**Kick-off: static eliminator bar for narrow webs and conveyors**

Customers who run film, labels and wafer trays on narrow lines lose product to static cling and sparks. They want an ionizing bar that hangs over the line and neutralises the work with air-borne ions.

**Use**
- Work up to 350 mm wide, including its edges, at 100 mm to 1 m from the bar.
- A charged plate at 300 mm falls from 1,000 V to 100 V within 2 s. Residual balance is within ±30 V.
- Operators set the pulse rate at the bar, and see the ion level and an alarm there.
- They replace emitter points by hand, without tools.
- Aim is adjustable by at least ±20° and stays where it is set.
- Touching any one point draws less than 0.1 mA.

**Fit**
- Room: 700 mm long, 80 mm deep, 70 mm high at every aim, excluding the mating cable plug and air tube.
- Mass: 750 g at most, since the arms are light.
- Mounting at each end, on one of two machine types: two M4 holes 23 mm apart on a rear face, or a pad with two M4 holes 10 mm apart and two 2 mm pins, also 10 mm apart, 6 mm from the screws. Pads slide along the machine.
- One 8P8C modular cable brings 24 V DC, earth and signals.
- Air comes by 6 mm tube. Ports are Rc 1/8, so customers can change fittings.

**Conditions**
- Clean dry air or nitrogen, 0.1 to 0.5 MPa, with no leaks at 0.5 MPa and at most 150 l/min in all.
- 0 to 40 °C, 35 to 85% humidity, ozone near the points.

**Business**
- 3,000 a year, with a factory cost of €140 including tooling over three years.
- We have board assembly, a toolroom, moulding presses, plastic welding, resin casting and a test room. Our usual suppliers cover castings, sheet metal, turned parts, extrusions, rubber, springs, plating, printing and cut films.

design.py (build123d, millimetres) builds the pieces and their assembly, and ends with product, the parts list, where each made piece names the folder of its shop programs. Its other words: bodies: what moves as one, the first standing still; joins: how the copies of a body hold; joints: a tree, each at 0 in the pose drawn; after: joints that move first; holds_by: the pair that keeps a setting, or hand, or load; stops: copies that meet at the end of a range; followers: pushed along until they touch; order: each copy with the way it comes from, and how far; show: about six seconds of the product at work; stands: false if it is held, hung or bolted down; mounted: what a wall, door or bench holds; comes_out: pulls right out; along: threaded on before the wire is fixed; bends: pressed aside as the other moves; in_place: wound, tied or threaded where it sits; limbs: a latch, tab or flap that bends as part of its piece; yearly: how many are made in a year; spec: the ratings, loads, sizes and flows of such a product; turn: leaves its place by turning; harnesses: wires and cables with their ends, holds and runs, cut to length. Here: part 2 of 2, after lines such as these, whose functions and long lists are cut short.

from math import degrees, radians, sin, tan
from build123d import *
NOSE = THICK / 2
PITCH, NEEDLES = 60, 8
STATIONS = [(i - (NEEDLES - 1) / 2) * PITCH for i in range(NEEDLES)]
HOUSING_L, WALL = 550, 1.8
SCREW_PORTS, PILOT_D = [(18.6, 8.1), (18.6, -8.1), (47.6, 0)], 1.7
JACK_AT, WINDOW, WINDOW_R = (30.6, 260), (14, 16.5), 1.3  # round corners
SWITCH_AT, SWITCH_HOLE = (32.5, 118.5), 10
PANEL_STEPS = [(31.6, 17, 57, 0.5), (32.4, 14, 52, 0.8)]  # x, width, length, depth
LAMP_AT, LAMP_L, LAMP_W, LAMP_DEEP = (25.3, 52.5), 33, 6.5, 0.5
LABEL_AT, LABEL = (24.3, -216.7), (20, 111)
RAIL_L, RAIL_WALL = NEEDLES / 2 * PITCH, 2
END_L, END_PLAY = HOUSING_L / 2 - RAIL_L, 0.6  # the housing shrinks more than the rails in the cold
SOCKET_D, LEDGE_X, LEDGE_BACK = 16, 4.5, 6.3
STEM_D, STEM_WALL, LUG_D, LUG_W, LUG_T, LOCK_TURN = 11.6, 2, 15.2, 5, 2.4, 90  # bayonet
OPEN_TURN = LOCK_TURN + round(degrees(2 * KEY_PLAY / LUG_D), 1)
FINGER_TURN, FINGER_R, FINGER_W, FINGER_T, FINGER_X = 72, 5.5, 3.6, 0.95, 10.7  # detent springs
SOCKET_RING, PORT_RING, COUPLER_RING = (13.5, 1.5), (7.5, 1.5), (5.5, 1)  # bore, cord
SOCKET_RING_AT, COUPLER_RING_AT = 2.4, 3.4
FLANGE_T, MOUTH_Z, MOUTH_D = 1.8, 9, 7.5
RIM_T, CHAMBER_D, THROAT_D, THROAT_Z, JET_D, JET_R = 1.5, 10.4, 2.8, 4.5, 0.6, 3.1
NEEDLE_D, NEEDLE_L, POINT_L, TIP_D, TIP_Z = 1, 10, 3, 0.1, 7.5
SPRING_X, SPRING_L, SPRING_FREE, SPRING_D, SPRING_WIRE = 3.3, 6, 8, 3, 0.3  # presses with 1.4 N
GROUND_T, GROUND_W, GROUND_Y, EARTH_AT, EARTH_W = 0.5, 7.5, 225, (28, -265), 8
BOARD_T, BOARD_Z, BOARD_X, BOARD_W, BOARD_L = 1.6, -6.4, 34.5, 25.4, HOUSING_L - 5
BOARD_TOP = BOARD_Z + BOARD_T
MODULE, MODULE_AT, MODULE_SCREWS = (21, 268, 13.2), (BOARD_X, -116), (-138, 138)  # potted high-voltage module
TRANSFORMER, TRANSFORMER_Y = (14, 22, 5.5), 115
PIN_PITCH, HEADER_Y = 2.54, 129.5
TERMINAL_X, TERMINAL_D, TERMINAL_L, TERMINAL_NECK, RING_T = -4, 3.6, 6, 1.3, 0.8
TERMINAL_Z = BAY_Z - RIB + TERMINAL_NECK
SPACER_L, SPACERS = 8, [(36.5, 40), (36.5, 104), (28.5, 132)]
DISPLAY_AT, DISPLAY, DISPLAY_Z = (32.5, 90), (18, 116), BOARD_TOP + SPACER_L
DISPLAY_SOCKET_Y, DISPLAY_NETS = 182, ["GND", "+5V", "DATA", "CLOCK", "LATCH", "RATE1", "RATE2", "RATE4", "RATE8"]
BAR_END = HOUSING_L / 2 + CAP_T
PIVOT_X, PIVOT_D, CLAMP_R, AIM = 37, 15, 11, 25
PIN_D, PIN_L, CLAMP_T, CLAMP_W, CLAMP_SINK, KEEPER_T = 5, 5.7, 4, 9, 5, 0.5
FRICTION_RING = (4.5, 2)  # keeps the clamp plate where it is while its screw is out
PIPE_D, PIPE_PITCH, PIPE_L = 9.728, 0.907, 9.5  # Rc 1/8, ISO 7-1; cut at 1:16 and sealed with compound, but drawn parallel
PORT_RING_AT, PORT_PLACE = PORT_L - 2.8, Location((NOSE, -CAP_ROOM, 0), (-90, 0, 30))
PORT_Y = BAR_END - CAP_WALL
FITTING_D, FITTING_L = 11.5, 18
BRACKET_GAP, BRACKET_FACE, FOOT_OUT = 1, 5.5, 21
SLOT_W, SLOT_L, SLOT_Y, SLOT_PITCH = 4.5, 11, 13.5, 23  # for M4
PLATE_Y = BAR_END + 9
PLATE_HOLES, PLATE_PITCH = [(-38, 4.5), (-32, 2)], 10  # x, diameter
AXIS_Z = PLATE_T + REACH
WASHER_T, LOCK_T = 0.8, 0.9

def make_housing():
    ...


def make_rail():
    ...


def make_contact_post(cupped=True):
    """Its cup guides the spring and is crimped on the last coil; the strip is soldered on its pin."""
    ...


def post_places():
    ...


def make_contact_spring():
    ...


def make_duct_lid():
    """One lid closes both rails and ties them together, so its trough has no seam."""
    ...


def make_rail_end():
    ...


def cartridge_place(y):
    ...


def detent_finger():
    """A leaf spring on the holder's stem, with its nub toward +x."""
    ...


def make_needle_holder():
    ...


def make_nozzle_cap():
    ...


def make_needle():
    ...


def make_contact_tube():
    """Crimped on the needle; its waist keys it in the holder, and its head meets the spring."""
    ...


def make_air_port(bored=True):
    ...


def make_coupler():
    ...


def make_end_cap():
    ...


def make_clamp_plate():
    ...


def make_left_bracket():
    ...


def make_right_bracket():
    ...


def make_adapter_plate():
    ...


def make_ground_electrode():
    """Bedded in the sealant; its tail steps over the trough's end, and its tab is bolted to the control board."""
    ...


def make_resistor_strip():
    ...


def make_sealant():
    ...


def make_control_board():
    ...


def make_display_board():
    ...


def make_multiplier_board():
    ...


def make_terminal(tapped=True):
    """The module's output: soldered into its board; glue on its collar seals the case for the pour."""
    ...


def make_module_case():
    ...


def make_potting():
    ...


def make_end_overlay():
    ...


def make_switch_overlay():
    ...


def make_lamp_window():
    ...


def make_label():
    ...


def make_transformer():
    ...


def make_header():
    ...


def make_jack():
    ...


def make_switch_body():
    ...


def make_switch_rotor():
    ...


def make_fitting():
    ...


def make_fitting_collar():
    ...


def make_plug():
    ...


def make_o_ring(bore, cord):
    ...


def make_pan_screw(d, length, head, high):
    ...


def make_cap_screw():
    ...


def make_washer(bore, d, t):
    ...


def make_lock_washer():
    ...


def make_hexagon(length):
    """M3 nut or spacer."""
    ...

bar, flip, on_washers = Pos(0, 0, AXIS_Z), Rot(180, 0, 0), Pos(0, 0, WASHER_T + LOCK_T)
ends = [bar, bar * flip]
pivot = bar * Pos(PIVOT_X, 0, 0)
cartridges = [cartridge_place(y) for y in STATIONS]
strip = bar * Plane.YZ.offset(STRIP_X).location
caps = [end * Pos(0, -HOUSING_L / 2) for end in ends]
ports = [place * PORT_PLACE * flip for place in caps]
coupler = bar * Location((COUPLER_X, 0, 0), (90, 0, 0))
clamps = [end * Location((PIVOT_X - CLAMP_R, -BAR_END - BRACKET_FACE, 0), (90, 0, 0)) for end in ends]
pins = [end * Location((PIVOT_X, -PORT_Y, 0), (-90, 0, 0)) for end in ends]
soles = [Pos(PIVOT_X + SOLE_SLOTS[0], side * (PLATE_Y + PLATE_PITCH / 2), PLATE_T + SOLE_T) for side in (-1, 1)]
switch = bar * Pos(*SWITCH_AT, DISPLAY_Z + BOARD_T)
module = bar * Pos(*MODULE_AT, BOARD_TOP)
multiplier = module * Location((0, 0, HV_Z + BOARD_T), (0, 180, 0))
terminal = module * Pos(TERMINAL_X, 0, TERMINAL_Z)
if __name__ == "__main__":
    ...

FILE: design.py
    rail, rail_end, cap, port = make_rail(), make_rail_end(), make_end_cap(), make_air_port()
    holder, nozzle, needle, tube = make_needle_holder(), make_nozzle_cap(), make_needle(), make_contact_tube()
    board_screw, module_screw = make_pan_screw(3, 5, 5.6, 2.4), make_pan_screw(2.9, 6.5, 5.5, 2.4)
    end_screw, clamp_screw = make_pan_screw(2.2, 13, 4.2, 1.8), make_pan_screw(4, 14, 7, 2.6)

    assembly = Compound(children=[
        bar * make_housing(),  # Housing-1
        *[end * rail for end in ends],  # Rail
        bar * make_duct_lid(),  # Duct lid-1
        *[end * Pos(0, -RAIL_L - END_L / 2) * rail_end for end in ends],  # Rail end
        *[place * cap for place in caps],  # End cap
        *[end * Location((x, 2 - BAR_END, z), (90, 0, 0)) * end_screw for end in ends for x, z in SCREW_PORTS],  # End screw
        *[place * flip * port for place in ports],  # Air port
        *[place * Pos(0, 0, -PORT_RING_AT) * make_o_ring(*PORT_RING) for place in ports],  # Port O-ring
        coupler * make_coupler(),  # Coupler-1
        *[coupler * Pos(0, 0, side * COUPLER_RING_AT) * make_o_ring(*COUPLER_RING) for side in (1, -1)],  # Coupler O-ring
        ports[0] * make_plug(),  # Plug-1
        ports[1] * make_fitting(),  # Air fitting-1
        ports[1] * Pos(0, 0, FITTING_L) * make_fitting_collar(),  # Fitting collar-1
        *[place * holder for place in cartridges],  # Needle holder
        *[place * nozzle for place in cartridges],  # Nozzle cap
        *[place * Pos(0, 0, TIP_Z) * needle for place in cartridges],  # Needle
        *[place * Pos(0, 0, -SOCKET_RING_AT) * make_o_ring(*SOCKET_RING) for place in cartridges],  # Cartridge O-ring
        *[place * tube for place in cartridges],  # Contact tube
        *[place * flip * Pos(0, 0, SPRING_X) * make_contact_spring() for place in cartridges],  # Contact spring
        *[bar * place * make_contact_post() for place in post_places()],  # Contact post
        strip * make_resistor_strip(),  # Resistor strip-1
        bar * make_sealant(),  # Sealant-1
        bar * make_ground_electrode(),  # Ground electrode-1
        bar * Pos(0, 0, BOARD_Z) * make_control_board(),  # Control board-1
        bar * Pos(0, 0, DISPLAY_Z) * make_display_board(),  # Display board-1
        module * make_module_case(),  # Module case-1
        module * make_potting(),  # Potting-1
        multiplier * make_multiplier_board(),  # Multiplier board-1
        *[multiplier * Pos(0, side * TRANSFORMER_Y, BOARD_T) * make_transformer() for side in (1, -1)],  # Transformer
        *[module * Pos(0, side * HEADER_Y) * make_header() for side in (1, -1)],  # Pin header
        terminal * make_terminal(),  # Terminal-1
        terminal * Pos(0, 0, RING_T) * make_pan_screw(2, 4, 4, 1.6),  # Terminal screw-1
        *[module * Pos(0, y, -BOARD_T) * flip * module_screw for y in MODULE_SCREWS],  # Module screw
        bar * Pos(*JACK_AT, BOARD_TOP) * make_jack(),  # Modular jack-1
        switch * make_switch_body(),  # Rate switch-1
        switch * make_switch_rotor(),  # Switch rotor-1
        *[bar * Pos(*at, BOARD_TOP) * make_hexagon(SPACER_L) for at in SPACERS],  # Spacer
        *[bar * Pos(*at, BOARD_Z) * flip * board_screw for at in (EARTH_AT, *SPACERS)],  # Board screw
        *[bar * Pos(*at, DISPLAY_Z + BOARD_T) * board_screw for at in SPACERS],  # Board screw
        bar * Pos(*EARTH_AT, BOARD_TOP + GROUND_T) * make_hexagon(2.4),  # Earth nut-1
        bar * Pos(0, 0, NOSE) * make_end_overlay(),  # End overlay-1
        bar * Pos(0, 0, NOSE - PANEL_STEPS[1][3]) * make_switch_overlay(),  # Switch overlay-1
        bar * Pos(*LAMP_AT, NOSE - LAMP_DEEP) * make_lamp_window(),  # Lamp window-1
        bar * Pos(*LABEL_AT, NOSE) * make_label(),  # Label-1
        pivot * Pos(0, -BAR_END) * make_left_bracket(),  # Left bracket-1
        pivot * Pos(0, BAR_END) * make_right_bracket(),  # Right bracket-1
        *[place * make_clamp_plate() for place in pins],  # Clamp plate
        *[place * Pos(0, 0, (CLAMP_T + PIN_L) / 2) * make_o_ring(*FRICTION_RING) for place in pins],  # Friction O-ring
        *[place * Pos(0, 0, PIN_L) * make_washer(3.2, 7, KEEPER_T) for place in pins],  # Keeper washer
        *[place * Pos(0, 0, PIN_L + KEEPER_T) * make_pan_screw(2.2, 6.5, 4.2, 1.8) for place in pins],  # Keeper screw
        *[place * on_washers * clamp_screw for place in clamps],  # Clamp screw
        *[place * on_washers * make_cap_screw() for place in soles],  # Foot screw
        *[place * make_washer(4.3, 9, WASHER_T) for place in clamps + soles],  # Washer
        *[place * Pos(0, 0, WASHER_T) * make_lock_washer() for place in clamps + soles],  # Lock washer
        *[Pos(PIVOT_X, side * PLATE_Y) * make_adapter_plate() for side in (-1, 1)],  # Adapter plate
    ])


def copies(name, count, first=1):
    return [f"{name}-{i}" for i in range(first, first + count)]


def thread(male, d, pitch, start, end):
    return {"male": male, "d": d, "pitch": pitch, "from": start, "to": end}


def finger(i, turn):
    """A detent finger of holder i, which bends inward about its root."""
    box = (Rot(0, 0, turn - FINGER_TURN) * detent_finger()).bounding_box()
    root = Plane(cartridge_place(STATIONS[i - 1]) * Rot(0, 0, turn - FINGER_TURN) * Pos(FINGER_R - FINGER_T / 2, 0, -LEDGE_X))
    return {"name": f"finger{i}_{turn}", "of": f"Needle holder-{i}", "box": [list(box.min - (0.1, 0.1, 0.1)), [box.max.X + 0.1, box.max.Y + 0.1, -LEDGE_X]],
            "at": list(root.origin), "axis": list(root.y_dir), "range": [0, 3]}


def put(names, way, travel):
    return {"put": [names] if isinstance(names, str) else names, "from": way, "travel": travel}


FORE, AFT, NEAR, FAR, BELOW, ABOVE = [-1, 0, 0], [1, 0, 0], [0, -1, 0], [0, 1, 0], [0, 0, -1], [0, 0, 1]
EACH, SIDES = range(1, NEEDLES + 1), [(1, "Left", NEAR, FAR), (2, "Right", FAR, NEAR)]
MADE = {
    "Housing": ("ABS V0", "#d6d6bf plastic"),
    "Rail": ("PBT-GF30 V0", "#f4f4f0 plastic"),
    "Duct lid": ("PBT-GF30 V0", "#f4f4f0 plastic"),
    "Rail end": ("PBT-GF30 V0", "#f4f4f0 plastic"),
    "End cap": ("PBT-GF30 V0", "#f4f4f0 plastic"),
    "Needle holder": ("PBT-GF30 V0", "#858f96 plastic"),
    "Nozzle cap": ("PBT-GF30 V0", "#f4f4f0 plastic"),
    "Contact tube": ("phosphor bronze", "nickel"),
    "Contact spring": ("stainless steel 304", "stainless steel"),
    "Contact post": ("brass C360", "tin"),
    "Terminal": ("brass C360", "tin"),
    "Air port": ("brass C360", "nickel"),
    "Coupler": ("brass C360", "nickel"),
    "Ground electrode": ("stainless steel 304", "stainless steel"),
    "Clamp plate": ("stainless steel 304", "stainless steel"),
    "Sealant": ("cast polyurethane", "black plastic"),
    "Module case": ("PBT-GF30 V0", "black plastic"),
    "Potting": ("cast epoxy", "black plastic"),
    "Multiplier board": ("FR4", "green plastic"),
    "Resistor strip": ("FR4", "green plastic"),
    "Control board": ("FR4", "green plastic"),
    "Display board": ("FR4", "black plastic"),
    "End overlay": ("PET", "#aebcc2 plastic"),
    "Switch overlay": ("PET", "#c2cdd0 plastic"),
    "Lamp window": ("PET", "clear"),
    "Label": ("PET", "white plastic"),
    "Left bracket": ("PA6-GF30", "#c9cbb8 plastic"),
    "Right bracket": ("PA6-GF30", "#c9cbb8 plastic"),
    "Adapter plate": ("aluminium 6061-T6", "aluminium"),
}
FITTING = "push-in pneumatic fitting R1/8, 6 mm tube, round body with hexagon socket, 10 bar"
SWITCH = "rotary coded switch, 10 positions, 7 mm, surface mount"
CARTRIDGE = ["Needle holder", "Needle", "Contact tube", "Nozzle cap"]
FILMS = ["End overlay-1", "Switch overlay-1", "Lamp window-1", "Label-1"]
BAR = {"Housing": 1, "Rail": 2, "Duct lid": 1, "Rail end": 2, "End cap": 2, "End screw": 6, "Air port": 2, "Port O-ring": 2, "Coupler": 1,
       "Coupler O-ring": 2, "Plug": 1, "Air fitting": 1, "Fitting collar": 1, "Friction O-ring": 2, "Keeper washer": 2, "Keeper screw": 2,
       "Contact spring": NEEDLES, "Contact post": NEEDLES, "Terminal": 1, "Terminal screw": 1, "Module screw": 2,
       "Resistor strip": 1, "Sealant": 1, "Ground electrode": 1, "Control board": 1, "Display board": 1, "Modular jack": 1, "Rate switch": 1,
       "Module case": 1, "Potting": 1, "Multiplier board": 1, "Transformer": 2, "Pin header": 2, "Spacer": 3, "Board screw": 7, "Earth nut": 1}

product = {
    "name": "Static eliminator ionizer bar",
    "yearly": 3000,
    "pieces": {
        **{name: {"folder": name.lower().replace(" ", "_"), "material": material, "finish": finish} for name, (material, finish) in MADE.items()},
        "Needle": {"bought": "tungsten emitter pin 1 x 10, 99.95%, ground and etched point", "material": "tungsten", "finish": "steel", "grams": 0.12},
        "Transformer": {"bought": "CCFL inverter transformer, ferrite, surface mount, 1:67, primary 44 uH, secondary 2500 V rms, 6 W, 40 to 80 kHz",
                        "material": "ferrite", "finish": "black plastic", "grams": 5},
        "Pin header": {"bought": "stacking pin header 1 x 3, 2.54 pitch, 7 between boards, 3 A", "material": "PBT-GF30 V0", "finish": "black plastic", "grams": 0.4},
        "Modular jack": {"bought": "modular jack RJ45 8P8C, top entry, low profile, two snap pegs, 1.5 A", "material": "PBT-GF30 V0", "finish": "black plastic", "grams": 3},
        "Rate switch": {"bought": SWITCH, "material": "PPS-GF40", "finish": "black plastic", "grams": 0.3},
        "Switch rotor": {"bought": SWITCH, "material": "PA6", "finish": "#c8372d plastic", "grams": 0.1},
        "Air fitting": {"bought": FITTING, "material": "brass", "finish": "brass", "grams": 12, "threads": [thread(True, PIPE_D, PIPE_PITCH, [0, 0, 0], [0, 0, -7])]},
        "Fitting collar": {"bought": FITTING, "material": "pom", "finish": "#dcdfd0 plastic", "grams": 0.4},
        "Plug": {"bought": "taper screw plug DIN906 R1/8, stainless, hexagon socket 5", "material": "stainless steel 304", "finish": "stainless steel",
                 "grams": 3.6, "threads": [thread(True, PIPE_D, PIPE_PITCH, [0, 0, 0], [0, 0, -8])]},
        **{f"{name} O-ring": {"bought": "ORING {}x{}".format(*ring), "material": "rubber FKM"}
           for name, ring in (("Cartridge", SOCKET_RING), ("Port", PORT_RING), ("Coupler", COUPLER_RING), ("Friction", FRICTION_RING))},
        "Spacer": {"bought": "brass hexagon spacer M3 x 8, tapped through", "material": "brass", "finish": "nickel", "grams": 1.3,
                   "threads": [thread(False, 3, 0.5, [0, 0, 0], [0, 0, SPACER_L])]},
        "End screw": {"bought": "TAPPING 2.2x13"},
        "Keeper screw": {"bought": "TAPPING 2.2x6.5"},
        "Keeper washer": {"bought": "ISO7089 M3"},
        "Module screw": {"bought": "TAPPING 2.9x6.5"},
        "Terminal screw": {"bought": "ISO7045 M2x4"},
        "Board screw": {"bought": "ISO7045 M3x5"},
        "Earth nut": {"bought": "ISO4032 M3"},
        "Clamp screw": {"bought": "pan head screw M4x14, JIS B 1111", "material": "bolt steel 23MnB4", "finish": "nickel", "grams": 1.8,
                        "threads": [thread(True, 4, 0.7, [0, 0, 0], [0, 0, -14])]},
        "Foot screw": {"bought": "ISO4762 M4x10", "finish": "nickel"},
        "Washer": {"bought": "ISO7089 M4", "finish": "nickel"},
        "Lock washer": {"bought": "spring lock washer M4, DIN 127 B, 4.1 x 7.6 x 0.9", "material": "zinc steel", "finish": "zinc steel", "grams": 0.19},
    },
    "bodies": {
        "frame": ["Left bracket-1", "Right bracket-1"],  # with the clamp and adapter plates and their screws
        "bar": [copy for name, count in BAR.items() for copy in copies(name, count)] + FILMS,
        "rotor": ["Switch rotor-1"],
        **{f"seal {i}": [f"Cartridge O-ring-{i}"] for i in EACH},
        **{f"cartridge {i}": [f"{name}-{i}" for name in CARTRIDGE] for i in EACH},
    },
    "joins": [
        # The welds are ultrasonic, and drawn as welded: the ridges sunk in, the shear joints without the stock that melts
        *[["Duct lid-1", rail, "weld"] for rail in copies("Rail", 2)],
        *[["Duct lid-1", f"Contact post-{i}", "overmould"] for i in EACH],
        *[[f"End cap-{k}", f"Air port-{k}", "overmould"] for k in (1, 2)],
        # The crimps are drawn without their dents
        *[[f"Contact post-{i}", f"Contact spring-{i}", "crimp"] for i in EACH],
        *[[f"Contact tube-{i}", f"Needle-{i}", "crimp"] for i in EACH],
        *[[f"Needle holder-{i}", f"{insert}-{i}", "overmould"] for i in EACH for insert in ("Contact tube", "Needle")],
        *[[f"Nozzle cap-{i}", f"Needle holder-{i}", "weld"] for i in EACH],
        # Sealant and potting are poured, and bond to all that they cover
        *[["Sealant-1", copy, "glue"] for copy in ("Duct lid-1", "Ground electrode-1")],
        *[["Potting-1", copy, "glue"] for copy in ("Module case-1", "Multiplier board-1", "Terminal-1")],
        *[[film, "Housing-1", "glue"] for film in FILMS],
        ["Terminal-1", "Module case-1", "glue"],
        *[[f"Contact post-{i}", "Resistor strip-1", "solder"] for i in EACH],
        *[[copy, "Multiplier board-1", "solder"] for copy in (*copies("Transformer", 2), *copies("Pin header", 2), "Terminal-1")],
        *[[copy, "Control board-1", "solder"] for copy in (*copies("Pin header", 2), "Modular jack-1")],
        ["Rate switch-1", "Display board-1", "solder"],
    ],
    "joints": [
        # Both clamp screws are slackened to aim, and then squeeze each cap between bracket and clamp plate
        {"name": "aim", "type": "hinge", "on": "frame", "moves": "bar", "at": [PIVOT_X, 0, AXIS_Z], "axis": FAR, "range": [-AIM, AIM],
         "holds_by": ["Left bracket-1", "End cap-1"]},
        {"name": "rate", "type": "hinge", "on": "bar", "moves": "rotor", "at": [*SWITCH_AT, AXIS_Z + DISPLAY_Z], "axis": ABOVE,
         "holds_by": ["Switch rotor-1", "Rate switch-1"]},
        # One bayonet as two joints, with the O-ring that rides on the holder as a body of its own
        *[{"name": f"pull{i}", "type": "slide", "on": "bar", "moves": f"seal {i}", "at": [0, y, AXIS_Z], "axis": FORE, "range": [0, 20],
           "after": {f"twist{i}": LOCK_TURN}, "comes_out": True, "holds_by": [f"Cartridge O-ring-{i}", f"Rail-{(i + 3) // 4}"]}
          for i, y in zip(EACH, STATIONS)],
        *[{"name": f"twist{i}", "type": "hinge", "on": f"seal {i}", "moves": f"cartridge {i}", "at": [0, y, AXIS_Z], "axis": FORE,
           "range": [0, OPEN_TURN], "holds_by": [f"finger{i}_0", f"Rail-{(i + 3) // 4}"]} for i, y in zip(EACH, STATIONS)],
    ],
    "stops": [{"joint": "aim", "at": at, "between": ["End cap-1", "Clamp screw-1"]} for at in (-AIM, AIM)]
    + [{"joint": f"twist{i}", "at": at, "between": [f"Needle holder-{i}", f"Rail-{(i + 3) // 4}"]} for i in EACH for at in (0, OPEN_TURN)],
    "limbs": [finger(i, turn) for i in EACH for turn in (0, 180)],
    "followers": [{"joint": f"finger{i}_{turn}", "between": [f"finger{i}_{turn}", f"Rail-{(i + 3) // 4}"], "toward": -1} for i in EACH for turn in (0, 180)],
    # Each coil spring stays on its post: the cartridge compresses it by 2 mm, and leaves it free when pulled out
    "bends": [[f"Contact spring-{i}", f"Contact tube-{i}"] for i in EACH],
    "order": [
        # Holders, caps and the lid are moulded round their inserts, and O-rings are stretched into their grooves
        *[{"group": f"cartridge {i}", "steps": [{"put": [f"Needle-{i}"]}, put(f"Contact tube-{i}", AFT, 8), put(f"Needle holder-{i}", FORE, 20),
                                                put(f"Nozzle cap-{i}", FORE, 12), put(f"Cartridge O-ring-{i}", AFT, 12)]} for i in EACH],
        {"group": "lid", "steps": [{"put": copies("Contact post", NEEDLES)}, put("Duct lid-1", AFT, 20), put(copies("Contact spring", NEEDLES), FORE, 10)]},
        *[{"group": f"cap {k}", "steps": [
            {"put": [f"Air port-{k}"]}, put(f"End cap-{k}", out, 15), put(f"Port O-ring-{k}", inward, 8), put(f"Clamp plate-{k}", inward, 10),
            put(f"Friction O-ring-{k}", inward, 8), put(f"Keeper washer-{k}", inward, 8), put(f"Keeper screw-{k}", inward, 10)]}
          for k, hand, out, inward in SIDES],
        {"group": "coupler", "steps": [{"put": ["Coupler-1"]}, put("Coupler O-ring-1", NEAR, 6), put("Coupler O-ring-2", FAR, 6)]},
        {"group": "display", "steps": [{"put": ["Display board-1"]}, put(["Rate switch-1", "Switch rotor-1"], ABOVE, 10)]},
        {"group": "module", "steps": [
            {"put": ["Multiplier board-1"]}, put([*copies("Transformer", 2), *copies("Pin header", 2)], BELOW, 10), put("Terminal-1", ABOVE, 10),
            put("Module case-1", ABOVE, 20), {"put": ["Potting-1"], "in_place": "poured"}]},
        {"group": "electronics", "steps": [
            {"put": ["Control board-1"]}, put("@module", ABOVE, 10), put(["Modular jack-1", *copies("Spacer", 3)], ABOVE, 20),
            put([*copies("Module screw", 2), *copies("Board screw", 3, 2)], BELOW, 10), put("@display", ABOVE, 15), put(copies("Board screw", 3, 5), ABOVE, 10)]},
        {"group": "strip", "steps": [{"put": ["Resistor strip-1"]}]},  # takes its lead on the bench
        # Rails and electronics are potted and tested apart; the earth screw and the terminal screw join and part them
        {"group": "insides", "steps": [
            {"put": ["Rail-1"]}, put("@coupler", FAR, 12), put("Rail-2", FAR, 12), put("@lid", AFT, 20), put("@strip", AFT, 12),
            {"put": ["Sealant-1"], "in_place": "poured"}, put("Ground electrode-1", AFT, 10), put("@electronics", AFT, 20),
            put("Board screw-1", BELOW, 10), put("Earth nut-1", ABOVE, 10), put("Terminal screw-1", ABOVE, 10)]},
        {"put": ["Housing-1"]},
        put("@insides", NEAR, HOUSING_L + 10),
        *[step for k, hand, out, inward in SIDES for step in (
            put(f"Rail end-{k}", out, 40), put(f"@cap {k}", out, 50), put(copies("End screw", 3, 3 * k - 2), out, 20))],
        put("Plug-1", NEAR, 15),
        put(["Air fitting-1", "Fitting collar-1"], FAR, 15),
        *[{**put(f"@cartridge {i}", FORE, 15), "turn": {"at": [0, y, AXIS_Z], "axis": FORE, "angle": LOCK_TURN}} for i, y in zip(EACH, STATIONS)],
        put(FILMS, ABOVE, 10),
        *[step for k, hand, out, inward in SIDES for step in (
            put(f"{hand} bracket-1", out, 20), put(f"Washer-{k}", out, 10), put(f"Lock washer-{k}", out, 10), put(f"Clamp screw-{k}", out, 20),
            put(f"Adapter plate-{k}", BELOW, 10), put(f"Washer-{k + 2}", ABOVE, 10), put(f"Lock washer-{k + 2}", ABOVE, 10), put(f"Foot screw-{k}", ABOVE, 15))],
    ],
    "harnesses": [
        {"name": "Display", "after": "Board screw-7",
         "ends": {"control": {"board": "Control board-1", "ref": "J2", "keyed": "the lead is the same either way round"},
                  "display": {"board": "Display board-1", "ref": "J1"}},
         "runs": [["control", 32, "display"]],
         "wires": [[net, f"control.{k}", f"display.{len(DISPLAY_NETS) + 1 - k}", "AWG28 " + {"GND": "black", "+5V": "red"}.get(net, "white"), 0.02]
                   for k, net in enumerate(DISPLAY_NETS, 1)]},
        {"name": "HV lead", "after": "Resistor strip-1",
         "ends": {"strip": {"board": "Resistor strip-1", "ref": "J1", "out": AFT},
                  "module": {"on": "Terminal-1", "by": "ring M2", "out": NEAR, "row": ABOVE, "after": "Earth nut-1",
                             "at": [MODULE_AT[0] + TERMINAL_X, MODULE_AT[1], AXIS_Z + BOARD_TOP + TERMINAL_Z]}},
         "holds": {f"dab{k}": {"by": "glue", "on": "Module case-1", "at": [MODULE_AT[0] - MODULE[0] / 2 - 0.9, y, AXIS_Z + z], "along": FAR}
                   for k, (y, z) in enumerate(((-200, 2), (-160, 6)), 1)},
         "runs": [["strip", 24, "dab1", 42, "dab2", 38, "module"]],
         "wires": [["HV", "strip.1", "module.1", "AWG22 silicone 10000 V red", 0.001]]},
    ],
    "show": [
        {"move": {"twist1": LOCK_TURN}, "seconds": 0.5},
        {"move": {"pull1": 20}, "seconds": 0.7},
        {"move": {"pull1": 0}, "seconds": 0.7},
        {"move": {"twist1": 0}, "seconds": 0.5},
        {"move": {"aim": AIM}, "seconds": 1},
        {"light": True, "seconds": 1},
        {"move": {"rate": 108}, "seconds": 0.8},
        {"move": {"aim": 0}, "seconds": 1},
    ],
    "stands": False,
    "mounted": copies("Adapter plate", 2),
    "spec": {
        "size": [None, 2 * (BAR_END + FOOT_OUT), None], "grams": 750, "volts": 24, "watts": 12, "bar": 5, "range_c": [0, 40],
        "mates": [["Air port-1", "Rc1/8"], ["Air port-2", "Rc1/8"], ["Modular jack-1", "RJ45"], ["Left bracket-1", f"holes {SLOT_PITCH}"],
                  ["Right bracket-1", f"holes {SLOT_PITCH}"], *[[plate, f"holes {PLATE_PITCH}"] for plate in copies("Adapter plate", 2)]],
        "wetted": [f"{name}-1" for name in ("Air fitting", "Air port", "Plug", "Coupler", "Rail", "Duct lid", "Contact post", "Contact spring", "Cartridge O-ring", *CARTRIDGE)],
        "meets": ["clean dry air", "N2", "ozone"],
        "loads": [{"in": rail, "bar": 5} for rail in copies("Rail", 2)],
        "flows": [{"of": "air", "bar": 5, "in": [NOSE, PORT_Y + 10, AXIS_Z], "out": [0.5 - MOUTH_Z, y, AXIS_Z], "bore": JET_D} for y in (STATIONS[0], STATIONS[-1])],
    },
}
